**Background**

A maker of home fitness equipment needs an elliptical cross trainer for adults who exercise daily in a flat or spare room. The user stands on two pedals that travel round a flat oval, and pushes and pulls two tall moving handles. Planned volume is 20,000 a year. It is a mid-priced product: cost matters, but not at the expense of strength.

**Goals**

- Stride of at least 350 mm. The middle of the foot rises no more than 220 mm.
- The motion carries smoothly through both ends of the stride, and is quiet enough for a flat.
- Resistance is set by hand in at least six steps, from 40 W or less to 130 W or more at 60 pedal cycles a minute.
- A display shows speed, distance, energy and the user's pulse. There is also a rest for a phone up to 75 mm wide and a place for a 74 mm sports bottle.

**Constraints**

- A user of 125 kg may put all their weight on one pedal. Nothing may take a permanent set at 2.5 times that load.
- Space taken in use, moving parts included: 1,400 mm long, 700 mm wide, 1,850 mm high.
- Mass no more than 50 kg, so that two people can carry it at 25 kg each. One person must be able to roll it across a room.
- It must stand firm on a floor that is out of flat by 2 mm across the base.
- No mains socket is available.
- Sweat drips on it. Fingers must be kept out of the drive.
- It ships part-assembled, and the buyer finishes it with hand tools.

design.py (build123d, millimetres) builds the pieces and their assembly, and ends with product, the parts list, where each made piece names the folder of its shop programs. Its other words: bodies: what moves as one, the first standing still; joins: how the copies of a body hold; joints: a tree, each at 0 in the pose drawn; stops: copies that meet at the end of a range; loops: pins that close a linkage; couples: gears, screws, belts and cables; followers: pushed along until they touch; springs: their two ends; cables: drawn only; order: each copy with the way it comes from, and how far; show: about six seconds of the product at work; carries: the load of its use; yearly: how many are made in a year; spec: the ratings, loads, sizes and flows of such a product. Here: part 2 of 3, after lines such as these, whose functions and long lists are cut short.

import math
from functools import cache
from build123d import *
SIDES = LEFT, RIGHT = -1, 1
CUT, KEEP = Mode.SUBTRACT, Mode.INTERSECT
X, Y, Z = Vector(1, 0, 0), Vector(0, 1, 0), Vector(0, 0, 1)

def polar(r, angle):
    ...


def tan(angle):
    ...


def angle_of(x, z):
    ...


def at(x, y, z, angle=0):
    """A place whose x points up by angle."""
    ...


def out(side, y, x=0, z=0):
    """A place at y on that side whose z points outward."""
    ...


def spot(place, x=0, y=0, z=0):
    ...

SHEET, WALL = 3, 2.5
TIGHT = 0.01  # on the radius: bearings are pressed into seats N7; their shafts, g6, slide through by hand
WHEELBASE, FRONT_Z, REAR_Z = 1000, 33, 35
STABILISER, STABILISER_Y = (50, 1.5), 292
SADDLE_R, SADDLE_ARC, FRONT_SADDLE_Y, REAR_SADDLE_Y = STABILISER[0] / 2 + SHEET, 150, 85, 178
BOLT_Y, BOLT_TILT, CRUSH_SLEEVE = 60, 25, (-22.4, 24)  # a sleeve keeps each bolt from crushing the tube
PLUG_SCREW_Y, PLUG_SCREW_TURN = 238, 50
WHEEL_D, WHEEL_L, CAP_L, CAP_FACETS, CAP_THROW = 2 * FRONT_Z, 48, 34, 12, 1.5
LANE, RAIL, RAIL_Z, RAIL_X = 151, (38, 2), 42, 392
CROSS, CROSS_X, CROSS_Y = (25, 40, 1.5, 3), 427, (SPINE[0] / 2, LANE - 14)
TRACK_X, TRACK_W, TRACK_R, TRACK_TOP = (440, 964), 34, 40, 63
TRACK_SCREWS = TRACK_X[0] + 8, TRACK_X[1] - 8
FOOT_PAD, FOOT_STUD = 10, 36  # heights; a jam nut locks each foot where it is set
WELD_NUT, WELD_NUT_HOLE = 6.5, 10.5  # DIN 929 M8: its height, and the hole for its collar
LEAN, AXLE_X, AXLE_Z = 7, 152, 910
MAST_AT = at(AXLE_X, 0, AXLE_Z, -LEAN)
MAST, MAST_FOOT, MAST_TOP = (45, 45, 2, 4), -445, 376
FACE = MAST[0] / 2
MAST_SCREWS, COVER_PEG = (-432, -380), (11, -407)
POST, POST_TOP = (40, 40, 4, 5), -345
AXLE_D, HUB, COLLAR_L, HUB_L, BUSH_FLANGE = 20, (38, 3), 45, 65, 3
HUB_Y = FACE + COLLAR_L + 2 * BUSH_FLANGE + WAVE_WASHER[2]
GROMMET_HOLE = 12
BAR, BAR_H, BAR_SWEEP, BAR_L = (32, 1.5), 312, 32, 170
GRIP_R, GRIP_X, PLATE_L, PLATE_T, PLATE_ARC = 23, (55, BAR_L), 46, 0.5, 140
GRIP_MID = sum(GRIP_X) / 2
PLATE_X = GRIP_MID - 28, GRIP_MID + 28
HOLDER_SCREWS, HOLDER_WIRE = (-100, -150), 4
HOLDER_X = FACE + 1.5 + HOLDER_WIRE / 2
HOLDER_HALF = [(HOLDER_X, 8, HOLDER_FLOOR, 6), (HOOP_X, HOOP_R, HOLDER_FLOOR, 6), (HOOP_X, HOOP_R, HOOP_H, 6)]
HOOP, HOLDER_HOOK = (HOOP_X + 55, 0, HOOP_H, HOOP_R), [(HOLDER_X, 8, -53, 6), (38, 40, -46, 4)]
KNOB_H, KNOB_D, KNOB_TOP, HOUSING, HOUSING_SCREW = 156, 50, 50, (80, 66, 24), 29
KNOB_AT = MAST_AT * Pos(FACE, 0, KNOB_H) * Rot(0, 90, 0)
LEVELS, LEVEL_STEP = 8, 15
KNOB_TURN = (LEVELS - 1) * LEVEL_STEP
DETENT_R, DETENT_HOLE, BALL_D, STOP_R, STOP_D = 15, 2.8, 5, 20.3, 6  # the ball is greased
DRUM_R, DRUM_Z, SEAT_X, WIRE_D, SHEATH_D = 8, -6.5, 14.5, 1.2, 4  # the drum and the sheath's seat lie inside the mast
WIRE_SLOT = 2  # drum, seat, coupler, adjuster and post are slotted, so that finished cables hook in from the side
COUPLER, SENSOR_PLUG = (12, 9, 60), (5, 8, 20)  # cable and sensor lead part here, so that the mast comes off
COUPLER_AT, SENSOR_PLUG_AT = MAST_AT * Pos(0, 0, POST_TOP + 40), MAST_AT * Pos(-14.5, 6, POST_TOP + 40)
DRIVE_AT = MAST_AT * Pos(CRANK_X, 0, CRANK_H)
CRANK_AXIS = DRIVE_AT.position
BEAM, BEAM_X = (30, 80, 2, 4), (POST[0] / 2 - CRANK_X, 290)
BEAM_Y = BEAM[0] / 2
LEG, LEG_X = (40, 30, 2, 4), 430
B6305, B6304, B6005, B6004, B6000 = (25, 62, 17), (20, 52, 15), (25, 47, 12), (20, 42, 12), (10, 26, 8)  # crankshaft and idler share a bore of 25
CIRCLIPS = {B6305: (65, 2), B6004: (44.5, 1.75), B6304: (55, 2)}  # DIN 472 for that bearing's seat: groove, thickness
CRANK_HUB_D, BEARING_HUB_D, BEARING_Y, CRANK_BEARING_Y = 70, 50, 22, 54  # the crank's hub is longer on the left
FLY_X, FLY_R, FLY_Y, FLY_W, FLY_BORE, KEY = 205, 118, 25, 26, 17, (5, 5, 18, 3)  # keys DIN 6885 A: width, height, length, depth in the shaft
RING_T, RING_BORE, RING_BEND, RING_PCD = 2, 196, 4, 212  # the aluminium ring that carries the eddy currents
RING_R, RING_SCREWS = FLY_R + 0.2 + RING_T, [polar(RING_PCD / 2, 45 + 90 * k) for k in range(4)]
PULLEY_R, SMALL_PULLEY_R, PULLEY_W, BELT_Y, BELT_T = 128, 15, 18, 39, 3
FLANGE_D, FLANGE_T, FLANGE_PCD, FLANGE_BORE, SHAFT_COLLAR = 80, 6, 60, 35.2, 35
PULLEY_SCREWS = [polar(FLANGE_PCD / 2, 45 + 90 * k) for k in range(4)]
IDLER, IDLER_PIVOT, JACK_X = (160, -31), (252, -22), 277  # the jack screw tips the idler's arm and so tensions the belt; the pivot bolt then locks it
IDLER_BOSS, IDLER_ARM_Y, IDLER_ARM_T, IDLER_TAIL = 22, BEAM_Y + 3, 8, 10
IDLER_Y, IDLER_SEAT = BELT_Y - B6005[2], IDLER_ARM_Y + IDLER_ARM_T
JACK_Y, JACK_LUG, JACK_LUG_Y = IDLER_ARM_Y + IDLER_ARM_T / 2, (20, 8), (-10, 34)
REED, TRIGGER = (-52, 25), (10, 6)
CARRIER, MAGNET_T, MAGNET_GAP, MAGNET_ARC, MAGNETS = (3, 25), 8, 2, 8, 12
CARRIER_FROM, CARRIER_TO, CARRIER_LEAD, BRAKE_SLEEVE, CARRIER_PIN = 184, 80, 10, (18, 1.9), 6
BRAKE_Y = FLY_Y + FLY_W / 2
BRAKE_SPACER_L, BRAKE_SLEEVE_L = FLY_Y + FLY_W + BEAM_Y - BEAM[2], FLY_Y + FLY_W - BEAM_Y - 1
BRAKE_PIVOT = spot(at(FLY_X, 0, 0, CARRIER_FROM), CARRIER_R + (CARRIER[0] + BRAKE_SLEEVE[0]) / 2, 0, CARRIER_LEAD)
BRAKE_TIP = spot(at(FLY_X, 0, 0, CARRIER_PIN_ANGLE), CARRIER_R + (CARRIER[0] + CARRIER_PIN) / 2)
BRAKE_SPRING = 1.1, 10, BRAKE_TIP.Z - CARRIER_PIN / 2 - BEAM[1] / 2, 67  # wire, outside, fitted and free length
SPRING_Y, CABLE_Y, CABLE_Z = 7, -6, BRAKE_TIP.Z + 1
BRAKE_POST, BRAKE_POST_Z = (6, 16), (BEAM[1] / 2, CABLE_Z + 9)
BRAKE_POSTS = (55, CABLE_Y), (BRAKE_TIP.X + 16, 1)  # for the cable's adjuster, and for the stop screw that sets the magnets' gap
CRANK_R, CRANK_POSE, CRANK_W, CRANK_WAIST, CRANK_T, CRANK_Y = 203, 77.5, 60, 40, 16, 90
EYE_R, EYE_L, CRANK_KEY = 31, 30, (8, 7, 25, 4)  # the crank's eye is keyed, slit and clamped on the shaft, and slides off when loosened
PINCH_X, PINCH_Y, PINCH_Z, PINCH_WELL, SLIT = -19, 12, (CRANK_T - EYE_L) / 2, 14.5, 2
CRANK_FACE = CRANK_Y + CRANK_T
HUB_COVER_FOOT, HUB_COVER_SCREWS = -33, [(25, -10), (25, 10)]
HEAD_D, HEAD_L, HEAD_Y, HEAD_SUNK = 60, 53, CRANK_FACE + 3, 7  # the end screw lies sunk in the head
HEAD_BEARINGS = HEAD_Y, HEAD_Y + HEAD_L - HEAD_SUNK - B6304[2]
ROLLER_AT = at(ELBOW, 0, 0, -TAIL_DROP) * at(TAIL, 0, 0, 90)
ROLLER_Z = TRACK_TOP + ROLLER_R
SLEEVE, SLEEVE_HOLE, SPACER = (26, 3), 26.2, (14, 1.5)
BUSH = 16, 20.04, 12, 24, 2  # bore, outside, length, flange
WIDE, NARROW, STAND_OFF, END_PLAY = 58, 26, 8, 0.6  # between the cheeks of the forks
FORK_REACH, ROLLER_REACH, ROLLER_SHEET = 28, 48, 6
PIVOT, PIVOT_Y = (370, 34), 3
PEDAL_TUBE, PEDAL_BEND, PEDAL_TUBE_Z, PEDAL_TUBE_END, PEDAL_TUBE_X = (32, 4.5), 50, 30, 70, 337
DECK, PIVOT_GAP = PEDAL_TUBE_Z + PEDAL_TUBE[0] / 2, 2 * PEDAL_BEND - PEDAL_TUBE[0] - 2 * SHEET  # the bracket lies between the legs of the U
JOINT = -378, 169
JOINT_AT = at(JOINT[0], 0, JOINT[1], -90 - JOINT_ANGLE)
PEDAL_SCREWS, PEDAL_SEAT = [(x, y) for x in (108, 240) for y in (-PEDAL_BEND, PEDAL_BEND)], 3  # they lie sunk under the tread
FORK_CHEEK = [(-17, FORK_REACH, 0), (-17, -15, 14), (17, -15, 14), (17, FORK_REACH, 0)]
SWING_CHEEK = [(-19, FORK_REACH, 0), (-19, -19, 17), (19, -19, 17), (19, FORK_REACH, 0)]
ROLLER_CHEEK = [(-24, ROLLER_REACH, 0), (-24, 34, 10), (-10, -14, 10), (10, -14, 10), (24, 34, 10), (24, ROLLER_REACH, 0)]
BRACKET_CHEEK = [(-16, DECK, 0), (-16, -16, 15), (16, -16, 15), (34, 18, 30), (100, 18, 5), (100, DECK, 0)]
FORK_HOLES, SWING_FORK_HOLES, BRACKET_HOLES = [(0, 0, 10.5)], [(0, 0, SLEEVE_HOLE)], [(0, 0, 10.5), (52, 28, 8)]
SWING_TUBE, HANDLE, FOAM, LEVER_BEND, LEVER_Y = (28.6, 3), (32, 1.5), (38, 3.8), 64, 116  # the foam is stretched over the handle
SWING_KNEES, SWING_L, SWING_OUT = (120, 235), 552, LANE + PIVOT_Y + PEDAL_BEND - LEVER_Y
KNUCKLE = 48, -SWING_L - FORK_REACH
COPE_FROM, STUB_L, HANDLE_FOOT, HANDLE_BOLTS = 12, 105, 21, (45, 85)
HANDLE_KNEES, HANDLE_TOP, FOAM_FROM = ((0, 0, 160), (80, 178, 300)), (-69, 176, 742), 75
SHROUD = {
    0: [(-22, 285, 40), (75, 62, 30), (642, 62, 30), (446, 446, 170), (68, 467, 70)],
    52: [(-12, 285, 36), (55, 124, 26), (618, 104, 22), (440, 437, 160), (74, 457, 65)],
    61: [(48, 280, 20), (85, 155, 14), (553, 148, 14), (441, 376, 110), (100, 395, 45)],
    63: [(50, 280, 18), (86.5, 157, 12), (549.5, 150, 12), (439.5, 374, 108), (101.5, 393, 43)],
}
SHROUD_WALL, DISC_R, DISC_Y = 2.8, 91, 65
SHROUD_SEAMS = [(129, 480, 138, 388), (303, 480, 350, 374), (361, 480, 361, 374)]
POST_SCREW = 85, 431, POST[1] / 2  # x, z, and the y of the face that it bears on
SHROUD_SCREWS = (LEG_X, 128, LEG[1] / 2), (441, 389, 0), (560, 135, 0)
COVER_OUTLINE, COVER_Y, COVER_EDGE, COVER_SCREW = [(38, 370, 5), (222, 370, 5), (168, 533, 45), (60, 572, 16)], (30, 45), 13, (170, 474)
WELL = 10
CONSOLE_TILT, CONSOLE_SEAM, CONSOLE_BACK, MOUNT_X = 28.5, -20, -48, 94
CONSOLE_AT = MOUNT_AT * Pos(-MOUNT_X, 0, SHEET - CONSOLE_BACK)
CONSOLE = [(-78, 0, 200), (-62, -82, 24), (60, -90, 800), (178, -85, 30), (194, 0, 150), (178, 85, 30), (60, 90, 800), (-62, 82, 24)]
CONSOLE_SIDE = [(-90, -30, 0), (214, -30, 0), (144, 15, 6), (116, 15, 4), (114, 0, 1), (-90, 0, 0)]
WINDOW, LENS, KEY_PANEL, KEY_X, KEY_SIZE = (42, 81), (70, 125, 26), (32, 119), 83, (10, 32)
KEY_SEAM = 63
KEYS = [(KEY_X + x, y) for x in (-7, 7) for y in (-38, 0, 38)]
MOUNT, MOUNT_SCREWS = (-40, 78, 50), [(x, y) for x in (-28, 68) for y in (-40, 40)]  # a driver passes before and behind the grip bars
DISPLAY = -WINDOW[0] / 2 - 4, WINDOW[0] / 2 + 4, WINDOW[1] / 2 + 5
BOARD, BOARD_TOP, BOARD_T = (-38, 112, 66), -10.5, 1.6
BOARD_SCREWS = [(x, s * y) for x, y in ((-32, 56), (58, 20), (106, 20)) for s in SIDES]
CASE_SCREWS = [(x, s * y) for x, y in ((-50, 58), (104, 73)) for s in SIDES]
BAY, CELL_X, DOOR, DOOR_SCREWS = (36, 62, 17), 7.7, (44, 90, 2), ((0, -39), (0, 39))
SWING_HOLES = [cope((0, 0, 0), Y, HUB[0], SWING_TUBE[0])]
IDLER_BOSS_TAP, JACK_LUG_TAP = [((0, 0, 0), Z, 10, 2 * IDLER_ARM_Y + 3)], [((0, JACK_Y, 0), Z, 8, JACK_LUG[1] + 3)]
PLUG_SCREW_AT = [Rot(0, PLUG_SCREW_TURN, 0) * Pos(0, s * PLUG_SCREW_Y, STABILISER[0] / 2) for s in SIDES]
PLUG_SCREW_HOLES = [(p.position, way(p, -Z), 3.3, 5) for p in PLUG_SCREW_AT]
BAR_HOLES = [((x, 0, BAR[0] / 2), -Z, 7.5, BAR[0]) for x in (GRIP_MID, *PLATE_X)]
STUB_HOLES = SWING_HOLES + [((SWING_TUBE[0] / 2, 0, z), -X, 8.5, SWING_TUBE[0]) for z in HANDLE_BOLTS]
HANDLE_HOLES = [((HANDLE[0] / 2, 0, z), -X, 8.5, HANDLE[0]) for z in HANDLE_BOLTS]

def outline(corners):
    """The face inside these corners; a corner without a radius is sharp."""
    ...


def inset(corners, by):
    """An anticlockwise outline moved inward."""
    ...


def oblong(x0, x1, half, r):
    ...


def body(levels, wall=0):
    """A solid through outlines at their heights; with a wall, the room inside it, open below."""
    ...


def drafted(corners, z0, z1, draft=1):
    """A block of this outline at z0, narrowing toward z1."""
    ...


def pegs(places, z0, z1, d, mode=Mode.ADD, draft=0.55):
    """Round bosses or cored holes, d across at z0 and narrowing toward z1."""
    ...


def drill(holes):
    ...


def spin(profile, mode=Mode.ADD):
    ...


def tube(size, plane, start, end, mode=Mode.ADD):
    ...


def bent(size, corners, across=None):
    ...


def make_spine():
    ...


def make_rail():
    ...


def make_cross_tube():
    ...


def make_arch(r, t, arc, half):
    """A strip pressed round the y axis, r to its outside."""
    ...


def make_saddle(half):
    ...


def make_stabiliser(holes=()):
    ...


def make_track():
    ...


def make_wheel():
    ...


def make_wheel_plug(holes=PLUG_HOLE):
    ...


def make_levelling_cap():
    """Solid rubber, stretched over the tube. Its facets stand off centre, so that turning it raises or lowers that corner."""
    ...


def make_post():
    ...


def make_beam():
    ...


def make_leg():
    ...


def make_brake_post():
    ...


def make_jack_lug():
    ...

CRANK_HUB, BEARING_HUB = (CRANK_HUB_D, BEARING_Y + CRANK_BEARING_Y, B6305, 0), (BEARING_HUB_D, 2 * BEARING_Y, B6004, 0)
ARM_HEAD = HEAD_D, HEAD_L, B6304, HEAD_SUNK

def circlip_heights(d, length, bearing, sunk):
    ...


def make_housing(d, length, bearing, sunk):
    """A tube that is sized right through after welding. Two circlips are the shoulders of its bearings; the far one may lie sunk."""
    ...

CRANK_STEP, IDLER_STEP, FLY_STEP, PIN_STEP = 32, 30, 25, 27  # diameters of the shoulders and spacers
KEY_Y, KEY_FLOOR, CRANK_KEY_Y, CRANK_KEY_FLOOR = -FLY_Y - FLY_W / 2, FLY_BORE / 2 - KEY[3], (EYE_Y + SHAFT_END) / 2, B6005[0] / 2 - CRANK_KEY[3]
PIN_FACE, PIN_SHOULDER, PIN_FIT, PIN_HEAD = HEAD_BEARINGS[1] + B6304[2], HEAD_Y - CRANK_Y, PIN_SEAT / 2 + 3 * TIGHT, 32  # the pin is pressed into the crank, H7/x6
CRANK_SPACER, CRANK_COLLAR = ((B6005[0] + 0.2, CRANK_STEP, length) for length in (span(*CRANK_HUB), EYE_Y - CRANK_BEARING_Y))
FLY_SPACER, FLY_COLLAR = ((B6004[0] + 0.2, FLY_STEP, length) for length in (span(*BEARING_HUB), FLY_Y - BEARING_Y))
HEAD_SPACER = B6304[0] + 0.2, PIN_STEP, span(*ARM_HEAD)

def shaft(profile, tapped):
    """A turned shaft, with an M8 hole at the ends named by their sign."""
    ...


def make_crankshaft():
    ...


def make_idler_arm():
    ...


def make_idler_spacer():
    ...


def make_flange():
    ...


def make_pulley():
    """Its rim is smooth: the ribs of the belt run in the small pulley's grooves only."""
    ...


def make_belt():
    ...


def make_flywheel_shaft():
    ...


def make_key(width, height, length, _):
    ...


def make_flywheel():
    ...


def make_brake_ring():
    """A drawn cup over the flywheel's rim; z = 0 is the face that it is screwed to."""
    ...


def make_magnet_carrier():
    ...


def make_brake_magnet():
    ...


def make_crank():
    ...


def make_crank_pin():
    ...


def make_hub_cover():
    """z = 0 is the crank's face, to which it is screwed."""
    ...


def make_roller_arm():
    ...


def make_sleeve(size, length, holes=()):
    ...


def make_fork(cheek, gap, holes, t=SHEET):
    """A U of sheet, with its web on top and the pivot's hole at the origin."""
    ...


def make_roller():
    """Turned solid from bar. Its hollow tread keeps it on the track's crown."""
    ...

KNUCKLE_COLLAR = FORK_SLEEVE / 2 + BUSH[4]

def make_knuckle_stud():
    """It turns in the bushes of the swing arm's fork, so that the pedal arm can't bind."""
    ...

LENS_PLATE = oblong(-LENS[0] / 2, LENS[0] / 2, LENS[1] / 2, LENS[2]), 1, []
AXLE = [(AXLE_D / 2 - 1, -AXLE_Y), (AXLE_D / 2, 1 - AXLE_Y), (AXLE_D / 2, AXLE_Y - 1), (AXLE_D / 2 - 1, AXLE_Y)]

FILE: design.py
AXLE_BUSH = AXLE_D + 0.1, HUB[0] - 2 * HUB[1] + 0.06, 18, HUB[0] - 1, BUSH_FLANGE


def make_axle():
    with BuildPart() as p:
        shaft(AXLE, SIDES)
    return p.part

def make_bush(bore, d, length, flange_d, flange):
    """Its flange stands on z = 0."""
    with BuildPart() as p:
        spin([(bore / 2, flange - length), (d / 2, flange - length), (d / 2, 0), (flange_d / 2, 0), (flange_d / 2, flange), (bore / 2, flange)])
    return p.part


SWING_ARM_PATH = [(0, 0, -COPE_FROM, 0), (0, 0, -SWING_KNEES[0], LEVER_BEND), (0, SWING_OUT, -SWING_KNEES[1], LEVER_BEND), (0, SWING_OUT, -SWING_L, 0)]


def make_swing_arm():
    with BuildPart() as p:
        bent(SWING_TUBE, SWING_ARM_PATH)
        drill(SWING_HOLES)
    return p.part


def make_handle_stub():
    with BuildPart() as p:
        tube(SWING_TUBE, Plane.XY, COPE_FROM, STUB_L)
        drill(STUB_HOLES)
    return p.part


def handle_path(side):
    return [(x, side * y, z, r) for x, y, z, r in [(0, 0, HANDLE_FOOT, 0), *[(*k, LEVER_BEND) for k in HANDLE_KNEES], (*HANDLE_TOP, 0)]]


def foam_path(side):
    _, low, high, top = handle_path(side)
    low, high3, top = Vector(low[:3]), Vector(high[:3]), Vector(top[:3])
    return [(*(low + (high3 - low).normalized() * FOAM_FROM), 0), high, (*(top + (high3 - top).normalized() * 10), 0)]


def make_handle(side):
    with BuildPart() as p:
        bent(HANDLE, handle_path(side))
        drill(HANDLE_HOLES)
    return p.part


def make_foam_grip(side):
    with BuildPart() as p:
        bent(FOAM, foam_path(side))
    return p.part


def make_ball_end():
    r, bore = 26, HANDLE[0] / 2 - HANDLE[1]
    with BuildPart() as p:
        Sphere(r)
        split(bisect_by=Plane.XY.offset(-10))
        spin([(0, -11), (22.2, -11), (22, 8), (18, 15.5, 12), (8, 22.5, 20), (0, 23)], CUT)
        spin([(bore - 2, -26), (bore - 0.4, -26), (bore - 0.15, 0), (bore + 0.6, 0), (bore + 0.8, 19), (bore - 2.5, 21)])
    return p.part


def make_grip_bar():
    with BuildPart() as p:
        tube(BAR, Plane.YZ, -20, BAR_L)
        split(bisect_by=Plane((0, 0, 0), z_dir=(*polar(1, BAR_SWEEP), 0)))
        drill(BAR_HOLES)
    return p.part


def make_pulse_plate(room=0):
    return make_arch(GRIP_R + room, PLATE_T + room, PLATE_ARC + 5 * room, PLATE_L / 2 + room)


def make_grip_shell(top):
    """Half of a pulse grip; a screw draws the two together, boss to boss inside the bar. Two spouts lead the wires in."""
    (x0, x1), r, seat, middle = GRIP_X, GRIP_R, BAR[0] / 2, [(GRIP_MID, 0)]
    end = [(3, r - WALL, 0), (2.6, seat, 0), (0, seat, 0), (0.5, r, 1.5)]
    with BuildPart() as p:
        revolve(outline([(x0 + x, *rest) for x, *rest in end] + [(x1 - x, *rest) for x, *rest in reversed(end)]), Axis.X, 180)
        pegs(middle, r - 2, 0, 7)
        if top:
            pegs(middle, 0, r - 3, 2.4, CUT, 0.25)
            pegs([(x, 0) for x in PLATE_X], r - 2, seat - 3, 7)
            add([Pos(x, 0, 0) * Rot(0, 0, 90) * make_pulse_plate(0.3) for x in PLATE_X], mode=CUT)
            pegs([(x, 0) for x in PLATE_X], seat - 3, r + 1, 4.1, CUT)
        else:
            pegs(middle, r - 2, seat + 0.5, 10.5)
            pegs(middle, r + 1, seat + 3, 6.4, CUT)
            pegs(middle, 0, seat + 3, 3.5, CUT)
    return p.part


def make_grip_cap():
    bore = BAR[0] / 2 - BAR[1]
    with BuildPart() as p:
        spin([(0, 0), (bore - 2.2, 0), (bore - 2, -14), (bore - 0.3, -14), (bore - 0.15, 0), (GRIP_R, 0), (GRIP_R - 0.2, 3, 2), (0, 3)])
    return p.part


def holder_path():
    """One wire, whose ends meet on the plate."""
    across = lambda corners: [(x, -y, z, r) for x, y, z, r in reversed(corners)]
    seam = sum(HOLDER_SCREWS) / 2
    return [(HOLDER_X, 8, seam - 0.5, 0), *HOLDER_HALF, HOOP, *across(HOLDER_HALF), *across(HOLDER_HOOK)[::-1], *HOLDER_HOOK[::-1], (HOLDER_X, 8, seam + 0.5, 0)]


def make_bottle_holder():
    with BuildPart() as p:
        bent((HOLDER_WIRE, 0), holder_path())
    return p.part


# ---- Resistance knob

LEVEL_ANGLES = [180 - KNOB_TURN / 2 + LEVEL_STEP * k for k in range(LEVELS)]
HOUSING_SCREWS = [(s * HOUSING_SCREW, 0) for s in SIDES]
KNOB_FOOT = HOUSING[2] + 0.3
DRUM_FOOT, DRUM_NECK, DRUM_TOP, DRUM_FLAT, NIPPLE = DRUM_Z - 3.5, DRUM_Z + 2.2, 34, 4.5, polar(9.2, 10)
SEAT_HOLES = [((SEAT_X + 4, DRUM_R, DRUM_Z), -X, SHEATH_D + 0.2, 2.5)]
DETENT_PLATE = ([(-8, -12, 2), (5, -19, 6), (18, -14, 12), (18, 14, 12), (5, 19, 6), (-8, 12, 2)], 0.7,
                [(0, 0, 12.6), *[(*polar(-DETENT_R, a), DETENT_HOLE) for a in LEVEL_ANGLES]])

def make_knob_housing(holes=SEAT_HOLES):
    """The knob's peg runs in the slot of its top, whose ends are the stops; the cable's sheath seats in the hollow post."""
    length, width, h = HOUSING
    plan, seat = oblong(-length / 2, length / 2, width / 2, width / 2 - 1), [(SEAT_X, DRUM_R)]
    with BuildPart() as p:
        add(drafted(plan, 0, h, 5))
        fillet(p.edges().group_by(Axis.Z)[-1], 1)
        add(drafted(inset(plan, WALL), -1, h - WALL, 5), mode=CUT)
        pegs([(0, 0)], h - 1, DRUM_NECK + 0.3, 17.5)
        pegs(seat, h - 1, DRUM_FOOT - 1, 8.8)
        add(Rot(0, 0, angle_of(*seat[0])) * drafted(oblong(7, SEAT_X, 1.1, 0), h - 1, DRUM_NECK + 0.3, 0.55))
        pegs(seat, DRUM_FOOT - 1, h - WALL, 4.6, CUT)
        add(Pos(*seat[0]) * drafted(oblong(-5, 5, WIRE_SLOT / 2 + 0.1, 0), DRUM_FOOT - 2, DRUM_Z + WIRE_SLOT / 2), mode=CUT)
        pegs([(0, 0)], DRUM_NECK, h + 1, 12.8, CUT)
        pegs(HOUSING_SCREWS, h - 1, 0, 8.6)
        pegs(HOUSING_SCREWS, 0, h - 4, 3.5, CUT)
        extrude(Pos(0, 0, h) * outline(inset(DETENT_PLATE[0], -0.15)), DETENT_PLATE[1], dir=-Z, mode=CUT)
        with BuildSketch(Plane.XY.offset(h)):
            SlotArc(Edge.make_circle(STOP_R, start_angle=LEVEL_ANGLES[0], end_angle=LEVEL_ANGLES[-1]), STOP_D)
        extrude(amount=-WALL, mode=CUT)
        drill(holes)
        add([Rot(0, 0, a) * Pos(0, 0, h - 0.5) * Solid.make_box(3.5, 1.2, 1, Plane((KNOB_D / 2 + 1, -0.6, 0))) for a in LEVEL_ANGLES], mode=CUT)
    return p.part

def make_knob():
    """Its pointer, its flat and its stop peg lie toward +x, its detent opposite."""
    r, foot, roof = KNOB_D / 2, KNOB_FOOT, KNOB_TOP - WALL
    with BuildPart() as p:
        spin([(0, roof), (r - 4, roof, 1), (r - 3, foot), (r, foot), (r - 1, KNOB_TOP, 3), (0, KNOB_TOP)])
        add([Rot(0, 0, 15 * k) * drafted(oblong(r - 2, r + 0.8, 1, 0), foot, KNOB_TOP - 4, 1.5) for k in range(24)])
        add(drafted(oblong(7, 15, 1, 0), KNOB_TOP - 1, KNOB_TOP + 1))
        tube((36, 1.2), Plane.XY, KNOB_TOP - 0.6, KNOB_TOP, CUT)
        pegs([(0, 0)], roof + 1, foot, 16.6)
        with BuildSketch(Plane.XY.offset(foot)):
            Circle(6.05)
            split(bisect_by=Plane.YZ.offset(DRUM_FLAT + 0.05), keep=Keep.BOTTOM)
        extrude(amount=roof - foot, taper=0.55, mode=CUT)
        pegs([(0, 0)], roof + 1, DRUM_TOP, 6)
        pegs([(0, 0)], DRUM_TOP, roof, 2.4, CUT, 0.25)
        pegs([(STOP_R, 0)], roof + 1, HOUSING[2] - WALL, STOP_D)
        pegs([(STOP_R, 0)], HOUSING[2] - WALL, roof, 2.8, CUT)
        pegs([(-DETENT_R, 0)], roof + 1, foot, 8.8)
        pegs([(-DETENT_R, 0)], foot, roof, BALL_D + 0.5, CUT)
    return p.part


def make_cable_drum():
    barrel = DRUM_R - WIRE_D / 2
    with BuildPart() as p:
        spin([(3.8, DRUM_FOOT), (11.5, DRUM_FOOT), (11.5, DRUM_FOOT + 2), (barrel, DRUM_FOOT + 2), (barrel - 0.05, DRUM_NECK), (6.25, DRUM_NECK),
              (5.87, DRUM_TOP), (1.65, DRUM_TOP), (1.65, DRUM_TOP - 2), (3, DRUM_TOP - 2)])
        add(drafted(oblong(DRUM_FLAT - 0.1, 9, 6, 0), DRUM_TOP + 1, HOUSING[2], 0.55), mode=CUT)
        with BuildSketch(Plane.XY.offset(DRUM_FOOT)):
            SlotCenterPoint(Vector(NIPPLE) * 1.5, NIPPLE, 1.6)
        extrude(amount=2, mode=CUT)
    return p.part


# ---- Shrouds and covers: z points outward

def sided(part, side):
    return part if side == LEFT else mirror(part, Plane.XZ)


def shroud_body(wall=0):
    disc = Solid.make_cone(DISC_R + 0.5 - wall, DISC_R - 2 - wall, 5, Plane((CRANK_AXIS.X, CRANK_AXIS.Z, DISC_Y - 5 - wall)))
    return body(SHROUD, wall).fuse(disc)


def passage(x, z, angle, size, start, end):
    """Room for a tube of the frame, whose axis runs from (x, z) at that angle from upright."""
    return Pos(x, z) * Rot(0, 0, 90 - angle) * drafted(oblong(start, end, size[0] / 2 + 2, 0), -1, size[1] / 2 + 1, 3)


def shroud_notches():
    return [passage(AXLE_X, AXLE_Z, LEAN, MAST, -477, -430), passage(AXLE_X, AXLE_Z, LEAN, POST, -865, -690), passage(LEG_X, 0, 0, LEG, 55, 90)]


def wells(screws, inside, side, top):
    """Sunk bosses for ST4.2 screws; those that meet the other half have their pilot holes on the right."""
    for x, y, foot in screws:
        with BuildPart(mode=Mode.PRIVATE) as boss:
            pegs([(x, y)], top, foot + WELL - WALL, 14 + 2 * tan(0.75) * (top - foot), draft=0.75)
            pegs([(x, y)], foot + WELL - 1, foot, 9)
            add(inside, mode=KEEP)
        add(boss.part)
        pegs([(x, y)], top, foot + WELL, 9.2 + 2 * tan(0.75) * (top - foot), CUT, 0.75)
        pegs([(x, y)], foot + WELL, foot - 1, 3.45 if side == RIGHT and not foot else 4.7, CUT)


def make_shroud(side):
    with BuildPart() as p:
        add(shroud_body())
        add(shroud_body(SHROUD_WALL), mode=CUT)
        wells([POST_SCREW, *SHROUD_SCREWS], shroud_body(SHROUD_WALL / 2), side, DISC_Y)
        add(shroud_notches(), mode=CUT)
        drill([((CRANK_AXIS.X, CRANK_AXIS.Z, DISC_Y), -Z, CRANK_STEP + 4, SHROUD_WALL)])
        extrude(Pos(0, 0, max(SHROUD) - 0.6) * outline([(349, 374), (451, 156), (453, 156), (351, 374)]), 1, dir=Z, mode=CUT)
        with BuildPart(mode=CUT):
            for x0, z0, x1, z1 in SHROUD_SEAMS:
                extrude(outline([(x0 - 1, z0), (x1 - 1, z1), (x1 + 1, z1), (x0 + 1, z0)]), DISC_Y, dir=Z)
            add(body(SHROUD, 0.6), mode=CUT)
    return sided(p.part, side)


def cover_body(wall=0):
    return body({0: COVER_OUTLINE, COVER_Y[0]: inset(COVER_OUTLINE, 1), COVER_Y[1]: inset(COVER_OUTLINE, COVER_EDGE)}, wall)


def cover_notches():
    return [body(SHROUD, -0.3).fuse(Pos(0, 0, -1) * body(SHROUD, -0.3)), passage(AXLE_X, AXLE_Z, LEAN, (MAST[0] - 1, MAST[1] - 1), -385, -325)]


def make_mast_cover(side):
    peg = spot(MAST_AT, COVER_PEG[0], 0, COVER_PEG[1])
    with BuildPart() as p:
        add(cover_body())
        add(cover_body(WALL), mode=CUT)
        wells([(*COVER_SCREW, 0)], cover_body(WALL / 2), side, COVER_Y[1] + 1)
        pegs([(peg.X, peg.Z)], COVER_Y[1] - 1, FACE - 2, 8.6)
        pegs([(peg.X, peg.Z)], FACE - 2, COVER_Y[1] - WALL, 4.6, CUT)
        add(cover_notches(), mode=CUT)
    return sided(p.part, side)


# ---- Console

def console_body(wall=0):
    with BuildPart() as p:
        add(body({CONSOLE_SEAM - bool(wall): inset(CONSOLE, wall), 16: inset(CONSOLE, 9 + wall)}))
        extrude(Plane.XZ * outline(inset(CONSOLE_SIDE, wall)), 100, both=True, mode=KEEP)
        add(drafted(oblong(106, 130 + wall, 42 + wall, 4 + wall), 17, -wall, 2), mode=CUT)
    return p.part


def make_console_top():
    with BuildPart() as p:
        add(console_body())
        add(console_body(WALL), mode=CUT)
        with BuildPart(mode=Mode.PRIVATE) as bosses:
            pegs(CASE_SCREWS, 14, CONSOLE_SEAM, 7)
            pegs(BOARD_SCREWS, 0, BOARD_TOP, 6.4)
            add(drafted(inset(oblong(*DISPLAY, 0), -1.9), -1, -6) - drafted(inset(oblong(*DISPLAY, 0), -0.4), -7, 0))  # it frames the display
            add(console_body(WALL / 2) + Pos(0, 0, -5) * console_body(WALL), mode=KEEP)
        add(bosses.part)
        pegs(CASE_SCREWS, CONSOLE_SEAM, -WALL, 2.45, CUT, 0.25)
        pegs(BOARD_SCREWS, BOARD_TOP, -1.8, 2.4, CUT, 0.25)
        add([drafted(inset(LENS_PLATE[0], -0.2), 0.5, -1), drafted(oblong(KEY_X - KEY_PANEL[0] / 2, KEY_X + KEY_PANEL[0] / 2, KEY_PANEL[1] / 2, 3), 0.5, -0.6)], mode=CUT)
        add(drafted(oblong(-WINDOW[0] / 2, WINDOW[0] / 2, WINDOW[1] / 2, 1), 0, -3), mode=CUT)
        add(drafted(oblong(KEY_SEAM - 0.6, KEY_SEAM + 0.6, 100, 0), 0.5, -0.6), mode=CUT)
        add([Pos(x, y) * drafted(oblong(-KEY_SIZE[0] / 2 - 0.3, KEY_SIZE[0] / 2 + 0.3, KEY_SIZE[1] / 2 + 0.3, 3.3), 0, -3) for x, y in KEYS], mode=CUT)
        add(drafted([(150, -62, 3), (173, -58, 12), (183, 0, 120), (173, 58, 12), (150, 62, 3)], 16, -13) - Pos(0, 0, -0.9) * console_body(), mode=CUT)
    return p.part


def make_console_back():
    """Drawn lying on its rim; y and z are turned over in the console."""
    seam, back, bay = -CONSOLE_SEAM, -CONSOLE_BACK, oblong(-BAY[0] / 2, BAY[0] / 2, BAY[1] / 2, 2)
    levels, mounts = {seam: CONSOLE, back - 6: inset(CONSOLE, 2), back: inset(CONSOLE, 8)}, [(MOUNT_X + x, y) for x, y in MOUNT_SCREWS]
    with BuildPart() as p:
        add(body(levels))
        add(body(levels, WALL), mode=CUT)
        add(drafted(inset(bay, -2), back - 1, back - BAY[2] - 2))
        add(drafted(bay, back + 1, back - BAY[2]), mode=CUT)
        pegs(CASE_SCREWS, back - 1, seam, 11)
        pegs(CASE_SCREWS, back, seam + WALL, 6.8, CUT)
        pegs(DOOR_SCREWS, back - 1, back - 10, 6.4)
        pegs(DOOR_SCREWS, back, back - 8.5, 2.4, CUT, 0.25)
        pegs(mounts, back - 1, back - 11, 11.5)
        with BuildPart(mode=Mode.PRIVATE) as ribs:  # they carry a push on the console from the walls to the mount
            add([drafted(oblong(x - 0.9, x + 0.9, 100, 0), back - 1, seam + 3, 0.55) for x in {x for x, _ in mounts}])
            add(body(levels, WALL / 2), mode=KEEP)
        add(ribs.part)
        pegs(mounts, back, back - 9, 6, CUT, 0.1)
        drill([((MOUNT_X, 0, back), -Z, 22, WALL), ((0, BAY[1] / 2 - 6, back - BAY[2]), -Z, 6, 2), *[((x, y, seam), Z, 3.3, WALL) for x, y in CASE_SCREWS]])
    return p.part


def make_battery_door():
    with BuildPart() as p:
        add(drafted(oblong(-DOOR[0] / 2, DOOR[0] / 2, DOOR[1] / 2, 6), 0, DOOR[2], 3))
        add(drafted(oblong(-BAY[0] / 2 + 0.4, BAY[0] / 2 - 0.4, BAY[1] / 2 - 0.4, 2), 0, -1))
        drill([((x, y, 0), Z, 3.3, DOOR[2]) for x, y in DOOR_SCREWS])
    return p.part


def make_keypad():
    mat = oblong(KEY_X - 18, KEY_X + 18, 62, 3)
    with BuildPart() as p:
        add(drafted(mat, BOARD_TOP, -WALL))
        add(drafted(inset(mat, 1.5), BOARD_TOP - 1, -WALL - 1), mode=CUT)
        add([Pos(x, y) * drafted(oblong(-KEY_SIZE[0] / 2, KEY_SIZE[0] / 2, KEY_SIZE[1] / 2, 3), -WALL, 1.5, 3) for x, y in KEYS])
        pegs(KEYS, -WALL, BOARD_TOP + 5.3, 4)
    return p.part


BOARD_PLATE = oblong(*BOARD, 3), BOARD_T, [(x, y, 3.2) for x, y in BOARD_SCREWS]


# ---- Bought parts

@cache
def make_screw(d, length):
    """Button heads from M6 up, pan heads below."""
    head, high = {2.9: (5.5, 2.4), 4: (8, 3.1), 4.2: (8, 3.5), 5: (9.5, 3.7), 6: (10.5, 3.3), 8: (14, 4.4), 10: (17.5, 5.5)}[d]
    tip = [(0.3, -length), (d / 2, 0.8 * d - length)] if d % 1 else [(d / 2 - 0.6, -length), (d / 2, 0.6 - length)]
    with BuildPart() as p:
        spin([(0, -length), *tip, (d / 2, 0), (head / 2, 0), (head / 2, high * (0.15 if d > 5 else 0.45)),
              (head * 0.36, high * 0.82, high), (head * 0.22, high), (0, high)])
        with BuildSketch(Plane.XY.offset(high)):
            if d > 5:
                RegularPolygon(d * 0.31, 6, major_radius=False)
            else:
                Rectangle(d * 0.9, d * 0.2)
                Rectangle(d * 0.2, d * 0.9)
        extrude(amount=-high * 0.55, mode=CUT)
    return p.part


def make_cap_screw(d, length):
    with BuildPart() as p:
        spin([(0, -length), (d / 2 - 0.6, -length), (d / 2, 0.6 - length), (d / 2, 0), (d / 2 + 2.5, 0), (d / 2 + 2.5, d, 0.8), (0, d)])
        with BuildSketch(Plane.XY.offset(d)):
            RegularPolygon(d * 0.375, 6, major_radius=False)
        extrude(amount=-d * 0.55, mode=CUT)
    return p.part


@cache
def make_nut(d, kind):
    flats, high, locked = {6: (10, 5.2, 7), 8: (13, 6.8, 9.2), 10: (16, 8.4, 11.4)}[d]
    flats, high = {"weld": (14, WELD_NUT), "thin": (flats, d / 2)}.get(kind, (flats, high))
    with BuildPart() as p:
        with BuildSketch():
            RegularPolygon(flats / 2, 6, major_radius=False)
        extrude(amount=high)
        if kind in ("dome", "lock"):
            top = 2 * d if kind == "dome" else locked
            spin([(0, high), (flats * 0.47, high), (flats * 0.47, top, flats * 0.45 if kind == "dome" else 1), (0, top)])
        drill([((0, 0, 0), Z, d, 1.2 * d - 1 if kind == "dome" else locked)])
    return p.part


@cache
def make_ring(bore, d, high):
    with BuildPart() as p:
        tube((d, (d - bore) / 2), Plane.XY, 0, high)
    return p.part


def bearing_rings(bore, d, width):
    split_at = bore + 0.32 * (d - bore)
    return make_ring(bore, split_at, width), make_ring(split_at + 0.6, d, width)


def make_clevis_pin(d, length):
    with BuildPart() as p:
        spin([(0, -2), (d / 2 + 2, -2), (d / 2 + 2, 0), (d / 2, 0), (d / 2, length), (0, length)])
    return p.part


def make_adjuster():
    with BuildPart() as p:
        spin([(1.1, -25), (3, -25), (3, 0), (4.5, 0), (4.5, 12), (2.2, 12), (2.2, 3), (1.1, 3)])
        extrude(outline(oblong(0, 5, WIRE_SLOT / 2 - 0.3, 0)), 25, both=True, mode=CUT)
    return p.part


def make_coupler():
    """A sheath seats in each end; the wires are hooked together in its window."""
    width, depth, length = COUPLER
    with BuildPart() as p:
        extrude(Face.make_rect(width, depth), length)
        extrude(Plane.XZ * Pos(0, length / 2) * Face.make_rect(width - 4, length - 14), depth, both=True, mode=CUT)
        extrude(outline(oblong(-WIRE_SLOT / 2, WIRE_SLOT / 2, depth / 2, 0)).moved(Pos(0, (depth - WIRE_SLOT) / 2)), length, dir=Z, mode=CUT)
        drill([((0, 0, z), along, SHEATH_D, 4) for z, along in ((0, Z), (length, -Z))])
    return p.part


def make_sensor_plug():
    with BuildPart() as p:
        extrude(Face.make_rect(*SENSOR_PLUG[:2]), SENSOR_PLUG[2])
        drill([((0, s, 0), Z, 1.3, SENSOR_PLUG[2]) for s in SIDES])
    return p.part


def make_grommet(wall):
    r = GROMMET_HOLE / 2
    with BuildPart() as p:
        spin([(4, 2), (r, 2), (r + 1, 0), (r, 0), (r, -wall), (r + 1, -wall), (r, -wall - 2), (4, -wall - 2)])
    return p.part


def make_circlip(bearing):
    groove, t = CIRCLIPS[bearing]
    with BuildPart() as p:
        tube((groove, 3.6), Plane.XY, 0, t)
        extrude(outline(oblong(0, groove, 3, 0)), 2, both=True, mode=CUT)
    return p.part


def make_tube_plug(d, wall):
    r = d / 2 - wall + 4 * TIGHT
    with BuildPart() as p:
        spin([(0, 0), (r - 2, 0), (r - 2, -12), (r, -12), (r, 0), (d / 2, 0), (d / 2, 4, 3), (0, 4)])
    return p.part


def make_foot():
    with BuildPart() as p:
        spin([(0, 0), (21, 0, 2), (21, FOOT_PAD, 3), (4, FOOT_PAD), (4, FOOT_STUD), (0, FOOT_STUD)])
        with PolarLocations(21.8, 16):
            Cylinder(2, 32, mode=CUT)
    return p.part


def make_ball():
    with BuildPart() as p:
        Sphere(BALL_D / 2)
    return p.part


def make_spring(wire, d, length, _):
    return make_ring(d - 2 * wire, d, length)


def make_display():
    with BuildPart() as p:
        extrude(outline(oblong(*DISPLAY, 0)), -BOARD_TOP - WALL - 0.3, dir=Z)
    return p.part


def make_cell_holder():
    with BuildPart() as p:
        extrude(outline(oblong(-16, 16, 29, 1)), 14, dir=Z)
        add([Pos(s * CELL_X, 0, 1.2) * Solid.extrude(outline(oblong(-7.3, 7.3, 25.15, 0)), Z * 15) for s in SIDES], mode=CUT)
    return p.part


def make_cell():
    with BuildPart() as p:
        spin([(0, 0), (7.15, 0, 0.5), (7.15, 49.1, 0.5), (2.55, 49.1), (2.55, 50.3), (0, 50.3)])
    return p.part



def linkage(side):
    """The places of that side's crank, roller arm, pedal arm and lever."""
    crank = at(*CRANK_AXIS, CRANK_POSE + 90 * (1 - side))
    pin, tail = spot(crank, CRANK_R, side * LANE), ROLLER_AT.position
    arm = at(*pin, math.degrees(math.asin((ROLLER_Z - pin.Z) / tail.length)) - angle_of(tail.X, tail.Z))
    pivot = spot(arm, PIVOT[0], side * PIVOT_Y, PIVOT[1])
    dx, dz = AXLE_X - pivot.X, AXLE_Z - pivot.Z
    link, swing, span = math.hypot(*JOINT), math.hypot(*KNUCKLE), math.hypot(dx, dz)
    pedal = at(*pivot, angle_of(dx, dz) + math.degrees(math.acos((link**2 + span**2 - swing**2) / (2 * link * span))) - angle_of(*JOINT))
    joint = spot(pedal, JOINT[0], 0, JOINT[1])
    return crank, arm, pedal, at(AXLE_X, side * LEVER_Y, AXLE_Z, angle_of(joint.X - AXLE_X, joint.Z - AXLE_Z) - angle_of(*KNUCKLE))


OVER, REARWARD = Rot(180, 0, 0), Rot(0, 90, 0)
CRANK_AT, ARM_AT, PEDAL_AT, LEVER_AT = ({s: linkage(s)[k] for s in SIDES} for k in range(4))
ROLLER = {s: ARM_AT[s] * ROLLER_AT for s in SIDES}
FORK_AT = {s: PEDAL_AT[s] * Pos(0, s * PEDAL_BEND, 0) * JOINT_AT for s in SIDES}
KNUCKLE_AT = {s: LEVER_AT[s] * Pos(0, s * SWING_OUT, KNUCKLE[1]) for s in SIDES}
SLEEVE_AT = {s: KNUCKLE_AT[s] * Pos(KNUCKLE[0], 0, 0) for s in SIDES}
PIVOT_AT = {s: ARM_AT[s] * Pos(PIVOT[0], s * PIVOT_Y, PIVOT[1]) for s in SIDES}
BALL_END_AT = {s: LEVER_AT[s] * Plane(handle_path(s)[3][:3], z_dir=Vector(handle_path(s)[3][:3]) - Vector(handle_path(s)[2][:3])).location for s in SIDES}
GRIP_AT = {s: MAST_AT * Pos(0, s * FACE, BAR_H) * Rot(0, 0, s * (90 - BAR_SWEEP)) for s in SIDES}
FRONT_AT, REAR_AT = at(0, 0, FRONT_Z, BOLT_TILT - 90), at(WHEELBASE, 0, REAR_Z, 90 - BOLT_TILT)
FLY_AT, IDLER_AT, BRAKE_AT = DRIVE_AT * Pos(FLY_X, 0, 0), DRIVE_AT * Pos(IDLER[0], 0, IDLER[1]), DRIVE_AT * Pos(BRAKE_PIVOT)
CRANK_HUB_AT, BEARING_HUB_AT, HEAD_AT = DRIVE_AT * out(LEFT, -BEARING_Y), FLY_AT * out(LEFT, -BEARING_Y), {s: ARM_AT[s] * out(s, HEAD_Y - LANE) for s in SIDES}

EYE_AT, STUD_AT = {s: CRANK_AT[s] * out(s, CRANK_Y + CRANK_T / 2) for s in SIDES}, {s: KNUCKLE_AT[s] * REARWARD * Pos(0, 0, KNUCKLE_COLLAR) for s in SIDES}
DIAL_AT = KNOB_AT * Rot(0, 0, LEVEL_ANGLES[0])
ADJUSTER_AT, STOP_AT = (DRIVE_AT * Pos(x, y, CABLE_Z) * Rot(0, 90 * s, 0) * Pos(0, 0, BRAKE_POST[0] / 2) for s, (x, y) in zip(SIDES, BRAKE_POSTS))
GROMMET_AT = DRIVE_AT * Pos(BEAM_X[0], 0, CABLE_Z) * REARWARD
BACK_AT = CONSOLE_AT * OVER
BAY_AT = BACK_AT * Pos(0, 0, -CONSOLE_BACK - BAY[2])

if __name__ == "__main__":
    inner_6005, outer_6005 = bearing_rings(*B6005)
    inner_6004, outer_6004 = bearing_rings(*B6004)
    inner_6304, outer_6304 = bearing_rings(*B6304)
    inner_6305, outer_6305 = bearing_rings(*B6305)
    inner_6000, outer_6000 = bearing_rings(*B6000)
    rail, cross_tube, track, wheel, wheel_plug, cap = make_rail(), make_cross_tube(), make_track(), make_wheel(), make_wheel_plug(), make_levelling_cap()

    crank, crank_pin, hub_cover, roller_arm, roller = make_crank(), make_crank_pin(), make_hub_cover(), make_roller_arm(), make_roller()
    fork, swing_fork = make_fork(FORK_CHEEK, NARROW, FORK_HOLES), make_fork(SWING_CHEEK, NARROW, SWING_FORK_HOLES)
    roller_fork, bracket = make_fork(ROLLER_CHEEK, WIDE, FORK_HOLES, ROLLER_SHEET), make_fork(BRACKET_CHEEK, PIVOT_GAP, BRACKET_HOLES)
    bush, axle_bush, swing_arm, stub, stud = make_bush(*BUSH), make_bush(*AXLE_BUSH), make_swing_arm(), make_handle_stub(), make_knuckle_stud()
    grip_top, grip_base, grip_bar, ball_end = make_grip_shell(True), make_grip_shell(False), make_grip_bar(), make_ball_end()
    m6_washer, m8_washer, m10_washer, end_washer = make_ring(6.4, 12, 1.6), make_ring(8.4, 16, 1.6), make_ring(10.5, 20, 2), make_ring(8.4, 22, 2)
    shaft_washer = make_ring(8.4, 30, 3)
    pairs = [(s, t) for s in SIDES for t in SIDES]
    bolts = [place * Pos(0, s * BOLT_Y, 0) for place in (FRONT_AT, REAR_AT) for s in SIDES]
    pedal_screws = [PEDAL_AT[s] * Pos(x, y, DECK) for s in SIDES for x, y in PEDAL_SCREWS]
    handle_bolts = [LEVER_AT[s] * Pos(0, 0, z) * REARWARD for s in SIDES for z in HANDLE_BOLTS]
    hubs = [LEVER_AT[s] * Pos(0, s * (HUB_Y + HUB_L / 2 - LEVER_Y), 0) for s in SIDES]
    head_bearings = [ARM_AT[s] * out(s, y - LANE) for s in SIDES for y in HEAD_BEARINGS[::s]]
    crank_bearings = [DRIVE_AT * out(s, y - B6305[2]) for s, y in zip(SIDES, (CRANK_BEARING_Y, BEARING_Y))]
    hub_bearings = [FLY_AT * out(s, BEARING_Y - B6004[2]) for s in SIDES]
    idler_bearings = [IDLER_AT * out(RIGHT, y) for y in (IDLER_Y, BELT_Y)]
    pivots = [(PIVOT_AT[s], s, PIVOT_GAP) for s in SIDES] + [(SLEEVE_AT[s], s, NARROW) for s in SIDES]
    assembly = Compound(children=[
        make_spine(),  # Spine
        FRONT_AT * make_saddle(FRONT_SADDLE_Y),  # Front saddle
        REAR_AT * make_saddle(REAR_SADDLE_Y),  # Rear saddle
        *[Pos(CROSS_X, 0, RAIL_Z) * Rot(90 - 90 * s, 0, 0) * cross_tube for s in SIDES],  # Cross tube
        *[Pos(0, s * LANE, 0) * rail for s in SIDES],  # Rail
        *[Pos(CROSS_X, s * LANE, RAIL_Z - RAIL[0] / 2) * OVER * make_nut(8, "weld") for s in SIDES],  # Foot nut
        MAST_AT * make_post(),  # Post
        *[MAST_AT * out(s, POST[1] / 2 - POST[2], 0, h) * OVER * make_nut(8, "weld") for s in SIDES for h in MAST_SCREWS],  # Mast nut
        GROMMET_AT * make_grommet(POST[2]),  # Post grommet
        Pos(LEG_X, 0, 0) * make_leg(),  # Leg
        DRIVE_AT * make_beam(),  # Beam
        CRANK_HUB_AT * make_housing(*CRANK_HUB),  # Crank hub
        BEARING_HUB_AT * make_housing(*BEARING_HUB),  # Bearing hub
        DRIVE_AT * out(LEFT, -IDLER_ARM_Y, *IDLER_PIVOT) * make_sleeve((IDLER_BOSS, 0), 2 * IDLER_ARM_Y, IDLER_BOSS_TAP),  # Idler boss
        DRIVE_AT * Pos(JACK_X, 0, BEAM[1] / 2) * make_jack_lug(),  # Jack lug
        *[DRIVE_AT * Pos(x, y) * make_brake_post() for x, y in BRAKE_POSTS],  # Brake post
        FRONT_AT * make_stabiliser(PLUG_SCREW_HOLES),  # Front stabiliser
        REAR_AT * make_stabiliser(),  # Rear stabiliser
        *[b * Pos(0, 0, CRUSH_SLEEVE[0]) * make_sleeve(SPACER, CRUSH_SLEEVE[1] - CRUSH_SLEEVE[0]) for b in bolts],  # Crush sleeve
        *[b * Pos(0, 0, -STABILISER[0] / 2) * OVER * make_screw(10, 65) for b in bolts],  # Stabiliser bolt
        *[b * Pos(0, 0, SADDLE_R) * make_ring(10.5, 25, 1.5) for b in bolts],  # Stabiliser washer
        *[b * Pos(0, 0, SADDLE_R + 1.5) * make_nut(10, "dome") for b in bolts],  # Dome nut
        *[FRONT_AT * Rot(0, PLUG_SCREW_TURN - 90, 0) * out(s, STABILISER_Y) * wheel_plug for s in SIDES],  # Wheel plug
        *[FRONT_AT * place * make_screw(4.2, 13) for place in PLUG_SCREW_AT],  # Plug screw
        *[out(s, STABILISER_Y + 8 - WHEEL_L, 0, FRONT_Z) * wheel for s in SIDES],  # Wheel
        *[out(s, STABILISER_Y + 8.4, 0, FRONT_Z) * make_ring(4.3, 12, 1) for s in SIDES],  # Wheel washer
        *[out(s, STABILISER_Y + 9.4, 0, FRONT_Z) * make_screw(4.2, 16) for s in SIDES],  # Wheel screw
        *[out(s, STABILISER_Y + 3 - CAP_L, WHEELBASE, REAR_Z) * cap for s in SIDES],  # Levelling cap
        *[Pos(CROSS_X, s * LANE, 0) * make_foot() for s in SIDES],  # Foot
        *[Pos(CROSS_X, s * LANE, RAIL_Z - RAIL[0] / 2 - WELD_NUT) * OVER * make_nut(8, "thin") for s in SIDES],  # Foot jam nut
        *[Pos(RAIL_X, s * LANE, RAIL_Z) * Rot(0, -90, 0) * make_tube_plug(*RAIL) for s in SIDES],  # Rail plug
        *[Pos(0, s * LANE, 0) * track for s in SIDES],  # Track
        *[Pos(x, s * LANE, TRACK_TOP) * make_screw(4.2, 13) for s in SIDES for x in TRACK_SCREWS],  # Track screw
        *[CRANK_HUB_AT * Pos(0, 0, z) * make_circlip(B6305) for z in circlip_heights(*CRANK_HUB)],  # Crank circlip
        *[place * inner_6305 for place in crank_bearings],  # Crank inner ring
        *[place * outer_6305 for place in crank_bearings],  # Crank outer ring
        CRANK_HUB_AT * Pos(0, 0, B6305[2]) * make_ring(*CRANK_SPACER),  # Crank spacer
        DRIVE_AT * out(LEFT, CRANK_BEARING_Y) * make_ring(*CRANK_COLLAR),  # Crank collar
        *[BEARING_HUB_AT * Pos(0, 0, z) * make_circlip(B6004) for z in circlip_heights(*BEARING_HUB)],  # Hub circlip
        *[place * inner_6004 for place in hub_bearings],  # Hub inner ring
        *[place * outer_6004 for place in hub_bearings],  # Hub outer ring
        BEARING_HUB_AT * Pos(0, 0, B6004[2]) * make_ring(*FLY_SPACER),  # Flywheel spacer
        FLY_AT * out(LEFT, BEARING_Y) * make_ring(*FLY_COLLAR),  # Flywheel collar
        CRANK_AT[RIGHT] * out(RIGHT, 0) * make_crankshaft(),  # Crankshaft
        CRANK_AT[RIGHT] * out(RIGHT, BELT_Y - 1.5 - FLANGE_T) * make_flange(),  # Flange
        CRANK_AT[RIGHT] * out(RIGHT, BELT_Y) * make_pulley(),  # Pulley
        *[CRANK_AT[RIGHT] * out(RIGHT, BELT_Y + 1.5) * Pos(x, y) * m6_washer for x, y in PULLEY_SCREWS],  # Pulley washer
        *[CRANK_AT[RIGHT] * out(RIGHT, BELT_Y + 3.1) * Pos(x, y) * make_screw(6, 12) for x, y in PULLEY_SCREWS],  # Pulley screw
        CRANK_AT[RIGHT] * out(LEFT, 1.5 - BELT_Y, math.hypot(*REED)) * make_sleeve((TRIGGER[0], 0), TRIGGER[1]),  # Trigger magnet
        DRIVE_AT * out(RIGHT, -BEAM_Y, *REED) * make_sleeve((8, 0), 38),  # Reed switch
        FLY_AT * out(RIGHT, 0) * make_flywheel_shaft(),  # Flywheel shaft
        FLY_AT * out(RIGHT, KEY_Y, KEY_FLOOR) * make_key(*KEY),  # Key
        FLY_AT * out(LEFT, BRAKE_Y) * make_flywheel(),  # Flywheel
        FLY_AT * out(LEFT, FLY_Y) * make_brake_ring(),  # Brake ring
        *[FLY_AT * out(LEFT, FLY_Y - RING_T) * Pos(x, y) * OVER * make_screw(5, 10) for x, y in RING_SCREWS],  # Ring screw
        FLY_AT * out(LEFT, FLY_Y + FLY_W) * end_washer,  # Flywheel washer
        FLY_AT * out(LEFT, FLY_Y + FLY_W + 2) * make_screw(8, 20),  # Flywheel screw
        DRIVE_AT * out(LEFT, -BELT_Y) * make_belt(),  # Belt
        DRIVE_AT * out(LEFT, -IDLER_SEAT) * make_idler_arm(),  # Idler arm
        DRIVE_AT * out(RIGHT, IDLER_SEAT, *IDLER_PIVOT) * make_screw(10, 30),  # Idler pivot bolt
        DRIVE_AT * Pos(JACK_X, JACK_Y, IDLER_TAIL + 45) * make_screw(8, 45),  # Jack screw
        IDLER_AT * out(RIGHT, IDLER_SEAT) * make_idler_spacer(),  # Idler spacer
        *[place * inner_6005 for place in idler_bearings],  # Idler inner ring
        *[place * outer_6005 for place in idler_bearings],  # Idler outer ring
        IDLER_AT * out(RIGHT, BELT_Y + B6005[2]) * shaft_washer,  # Idler washer
        IDLER_AT * out(RIGHT, BELT_Y + B6005[2] + 3) * make_screw(8, 35),  # Idler bolt
        BRAKE_AT * out(LEFT, BEAM[2] - BEAM_Y) * make_sleeve(SPACER, BRAKE_SPACER_L),  # Brake spacer
        BRAKE_AT * out(LEFT, FLY_Y + FLY_W) * m10_washer,  # Brake washer
        BRAKE_AT * out(LEFT, FLY_Y + FLY_W + 2) * make_screw(10, 80),  # Brake bolt
        BRAKE_AT * out(RIGHT, BEAM_Y) * make_nut(10, "lock"),  # Brake nut
        DRIVE_AT * Pos(0, -BRAKE_Y, 0) * make_magnet_carrier(),  # Magnet carrier
        BRAKE_AT * out(LEFT, BEAM_Y + 0.5) * make_sleeve(BRAKE_SLEEVE, BRAKE_SLEEVE_L),  # Brake sleeve
        *[FLY_AT * at(0, -BRAKE_Y, 0, CARRIER_TO + (k + 0.5) * MAGNET_ARC - 90) * make_brake_magnet() for k in range(MAGNETS)],  # Brake magnet
        DRIVE_AT * Pos(BRAKE_TIP) * out(LEFT, -SPRING_Y - 5) * make_clevis_pin(CARRIER_PIN, 60),  # Carrier pin
        STOP_AT * Pos(0, 0, 30 + BRAKE_TIP.X + (CARRIER_PIN - BRAKE_POST[0]) / 2 - BRAKE_POSTS[1][0]) * make_screw(6, 30),  # Stop screw
        ADJUSTER_AT * Pos(0, 0, 11) * make_adjuster(),  # Adjuster
        COUPLER_AT * make_coupler(),  # Cable coupler
        SENSOR_PLUG_AT * make_sensor_plug(),  # Sensor plug
        *[place * make_nut(6, "thin") for place in (ADJUSTER_AT, STOP_AT)],  # Jam nut
        DRIVE_AT * Pos(BRAKE_TIP.X, SPRING_Y, BEAM[1] / 2) * make_spring(*BRAKE_SPRING),  # Brake spring
        out(LEFT, 0) * make_shroud(LEFT),  # Left shroud
        out(RIGHT, 0) * make_shroud(RIGHT),  # Right shroud
        *[out(s, y + WELL, x, z) * make_screw(4.2, 22) for s in SIDES for x, z, y in SHROUD_SCREWS if y or s == LEFT],  # Shroud screw
        *[out(s, POST_SCREW[2] + WELL, *POST_SCREW[:2]) * make_screw(4, 16) for s in SIDES],  # Post screw
        out(LEFT, 0) * make_mast_cover(LEFT),  # Left mast cover
        out(RIGHT, 0) * make_mast_cover(RIGHT),  # Right mast cover
        out(LEFT, WELL, *COVER_SCREW) * make_screw(4.2, 22),  # Cover screw
        *[EYE_AT[s] * crank for s in SIDES],  # Crank
        *[CRANK_AT[s] * out(s, CRANK_KEY_Y) * Rot(0, 0, 90) * Pos(CRANK_KEY_FLOOR, 0, 0) * make_key(*CRANK_KEY) for s in SIDES],  # Crank key
        *[EYE_AT[s] * out(RIGHT, PINCH_Y, PINCH_X, PINCH_Z) * make_cap_screw(8, 30) for s in SIDES],  # Pinch screw
        *[CRANK_AT[s] * out(s, CRANK_Y, CRANK_R) * crank_pin for s in SIDES],  # Crank pin
        *[CRANK_AT[s] * out(s, CRANK_FACE) * shaft_washer for s in SIDES],  # Shaft washer
        *[CRANK_AT[s] * out(s, PIN_FACE, CRANK_R) * make_ring(8.4, 27, 2.5) for s in SIDES],  # Crank washer
        *[CRANK_AT[s] * out(s, y, x) * make_screw(8, 20) for s in SIDES for x, y in ((0, CRANK_FACE + 3), (CRANK_R, PIN_FACE + 2.5))],  # Crank screw
        *[CRANK_AT[s] * out(s, CRANK_FACE) * hub_cover for s in SIDES],  # Hub cover

        *[CRANK_AT[s] * out(s, CRANK_FACE + WALL) * Pos(x, y) * make_screw(4, 10) for s in SIDES for x, y in HUB_COVER_SCREWS],  # Hub cover screw
        *[ARM_AT[s] * roller_arm for s in SIDES],  # Roller arm
        *[HEAD_AT[s] * make_housing(*ARM_HEAD) for s in SIDES],  # Arm head
        *[HEAD_AT[s] * Pos(0, 0, z) * make_circlip(B6304) for s in SIDES for z in circlip_heights(*ARM_HEAD)],  # Head circlip
        *[HEAD_AT[s] * Pos(0, 0, B6304[2]) * make_ring(*HEAD_SPACER) for s in SIDES],  # Head spacer
        *[place * inner_6304 for place in head_bearings],  # Head inner ring
        *[place * outer_6304 for place in head_bearings],  # Head outer ring
        *[ROLLER[s] * roller_fork for s in SIDES],  # Roller fork
        *[ROLLER[s] * out(s, 0) * roller for s in SIDES],  # Roller
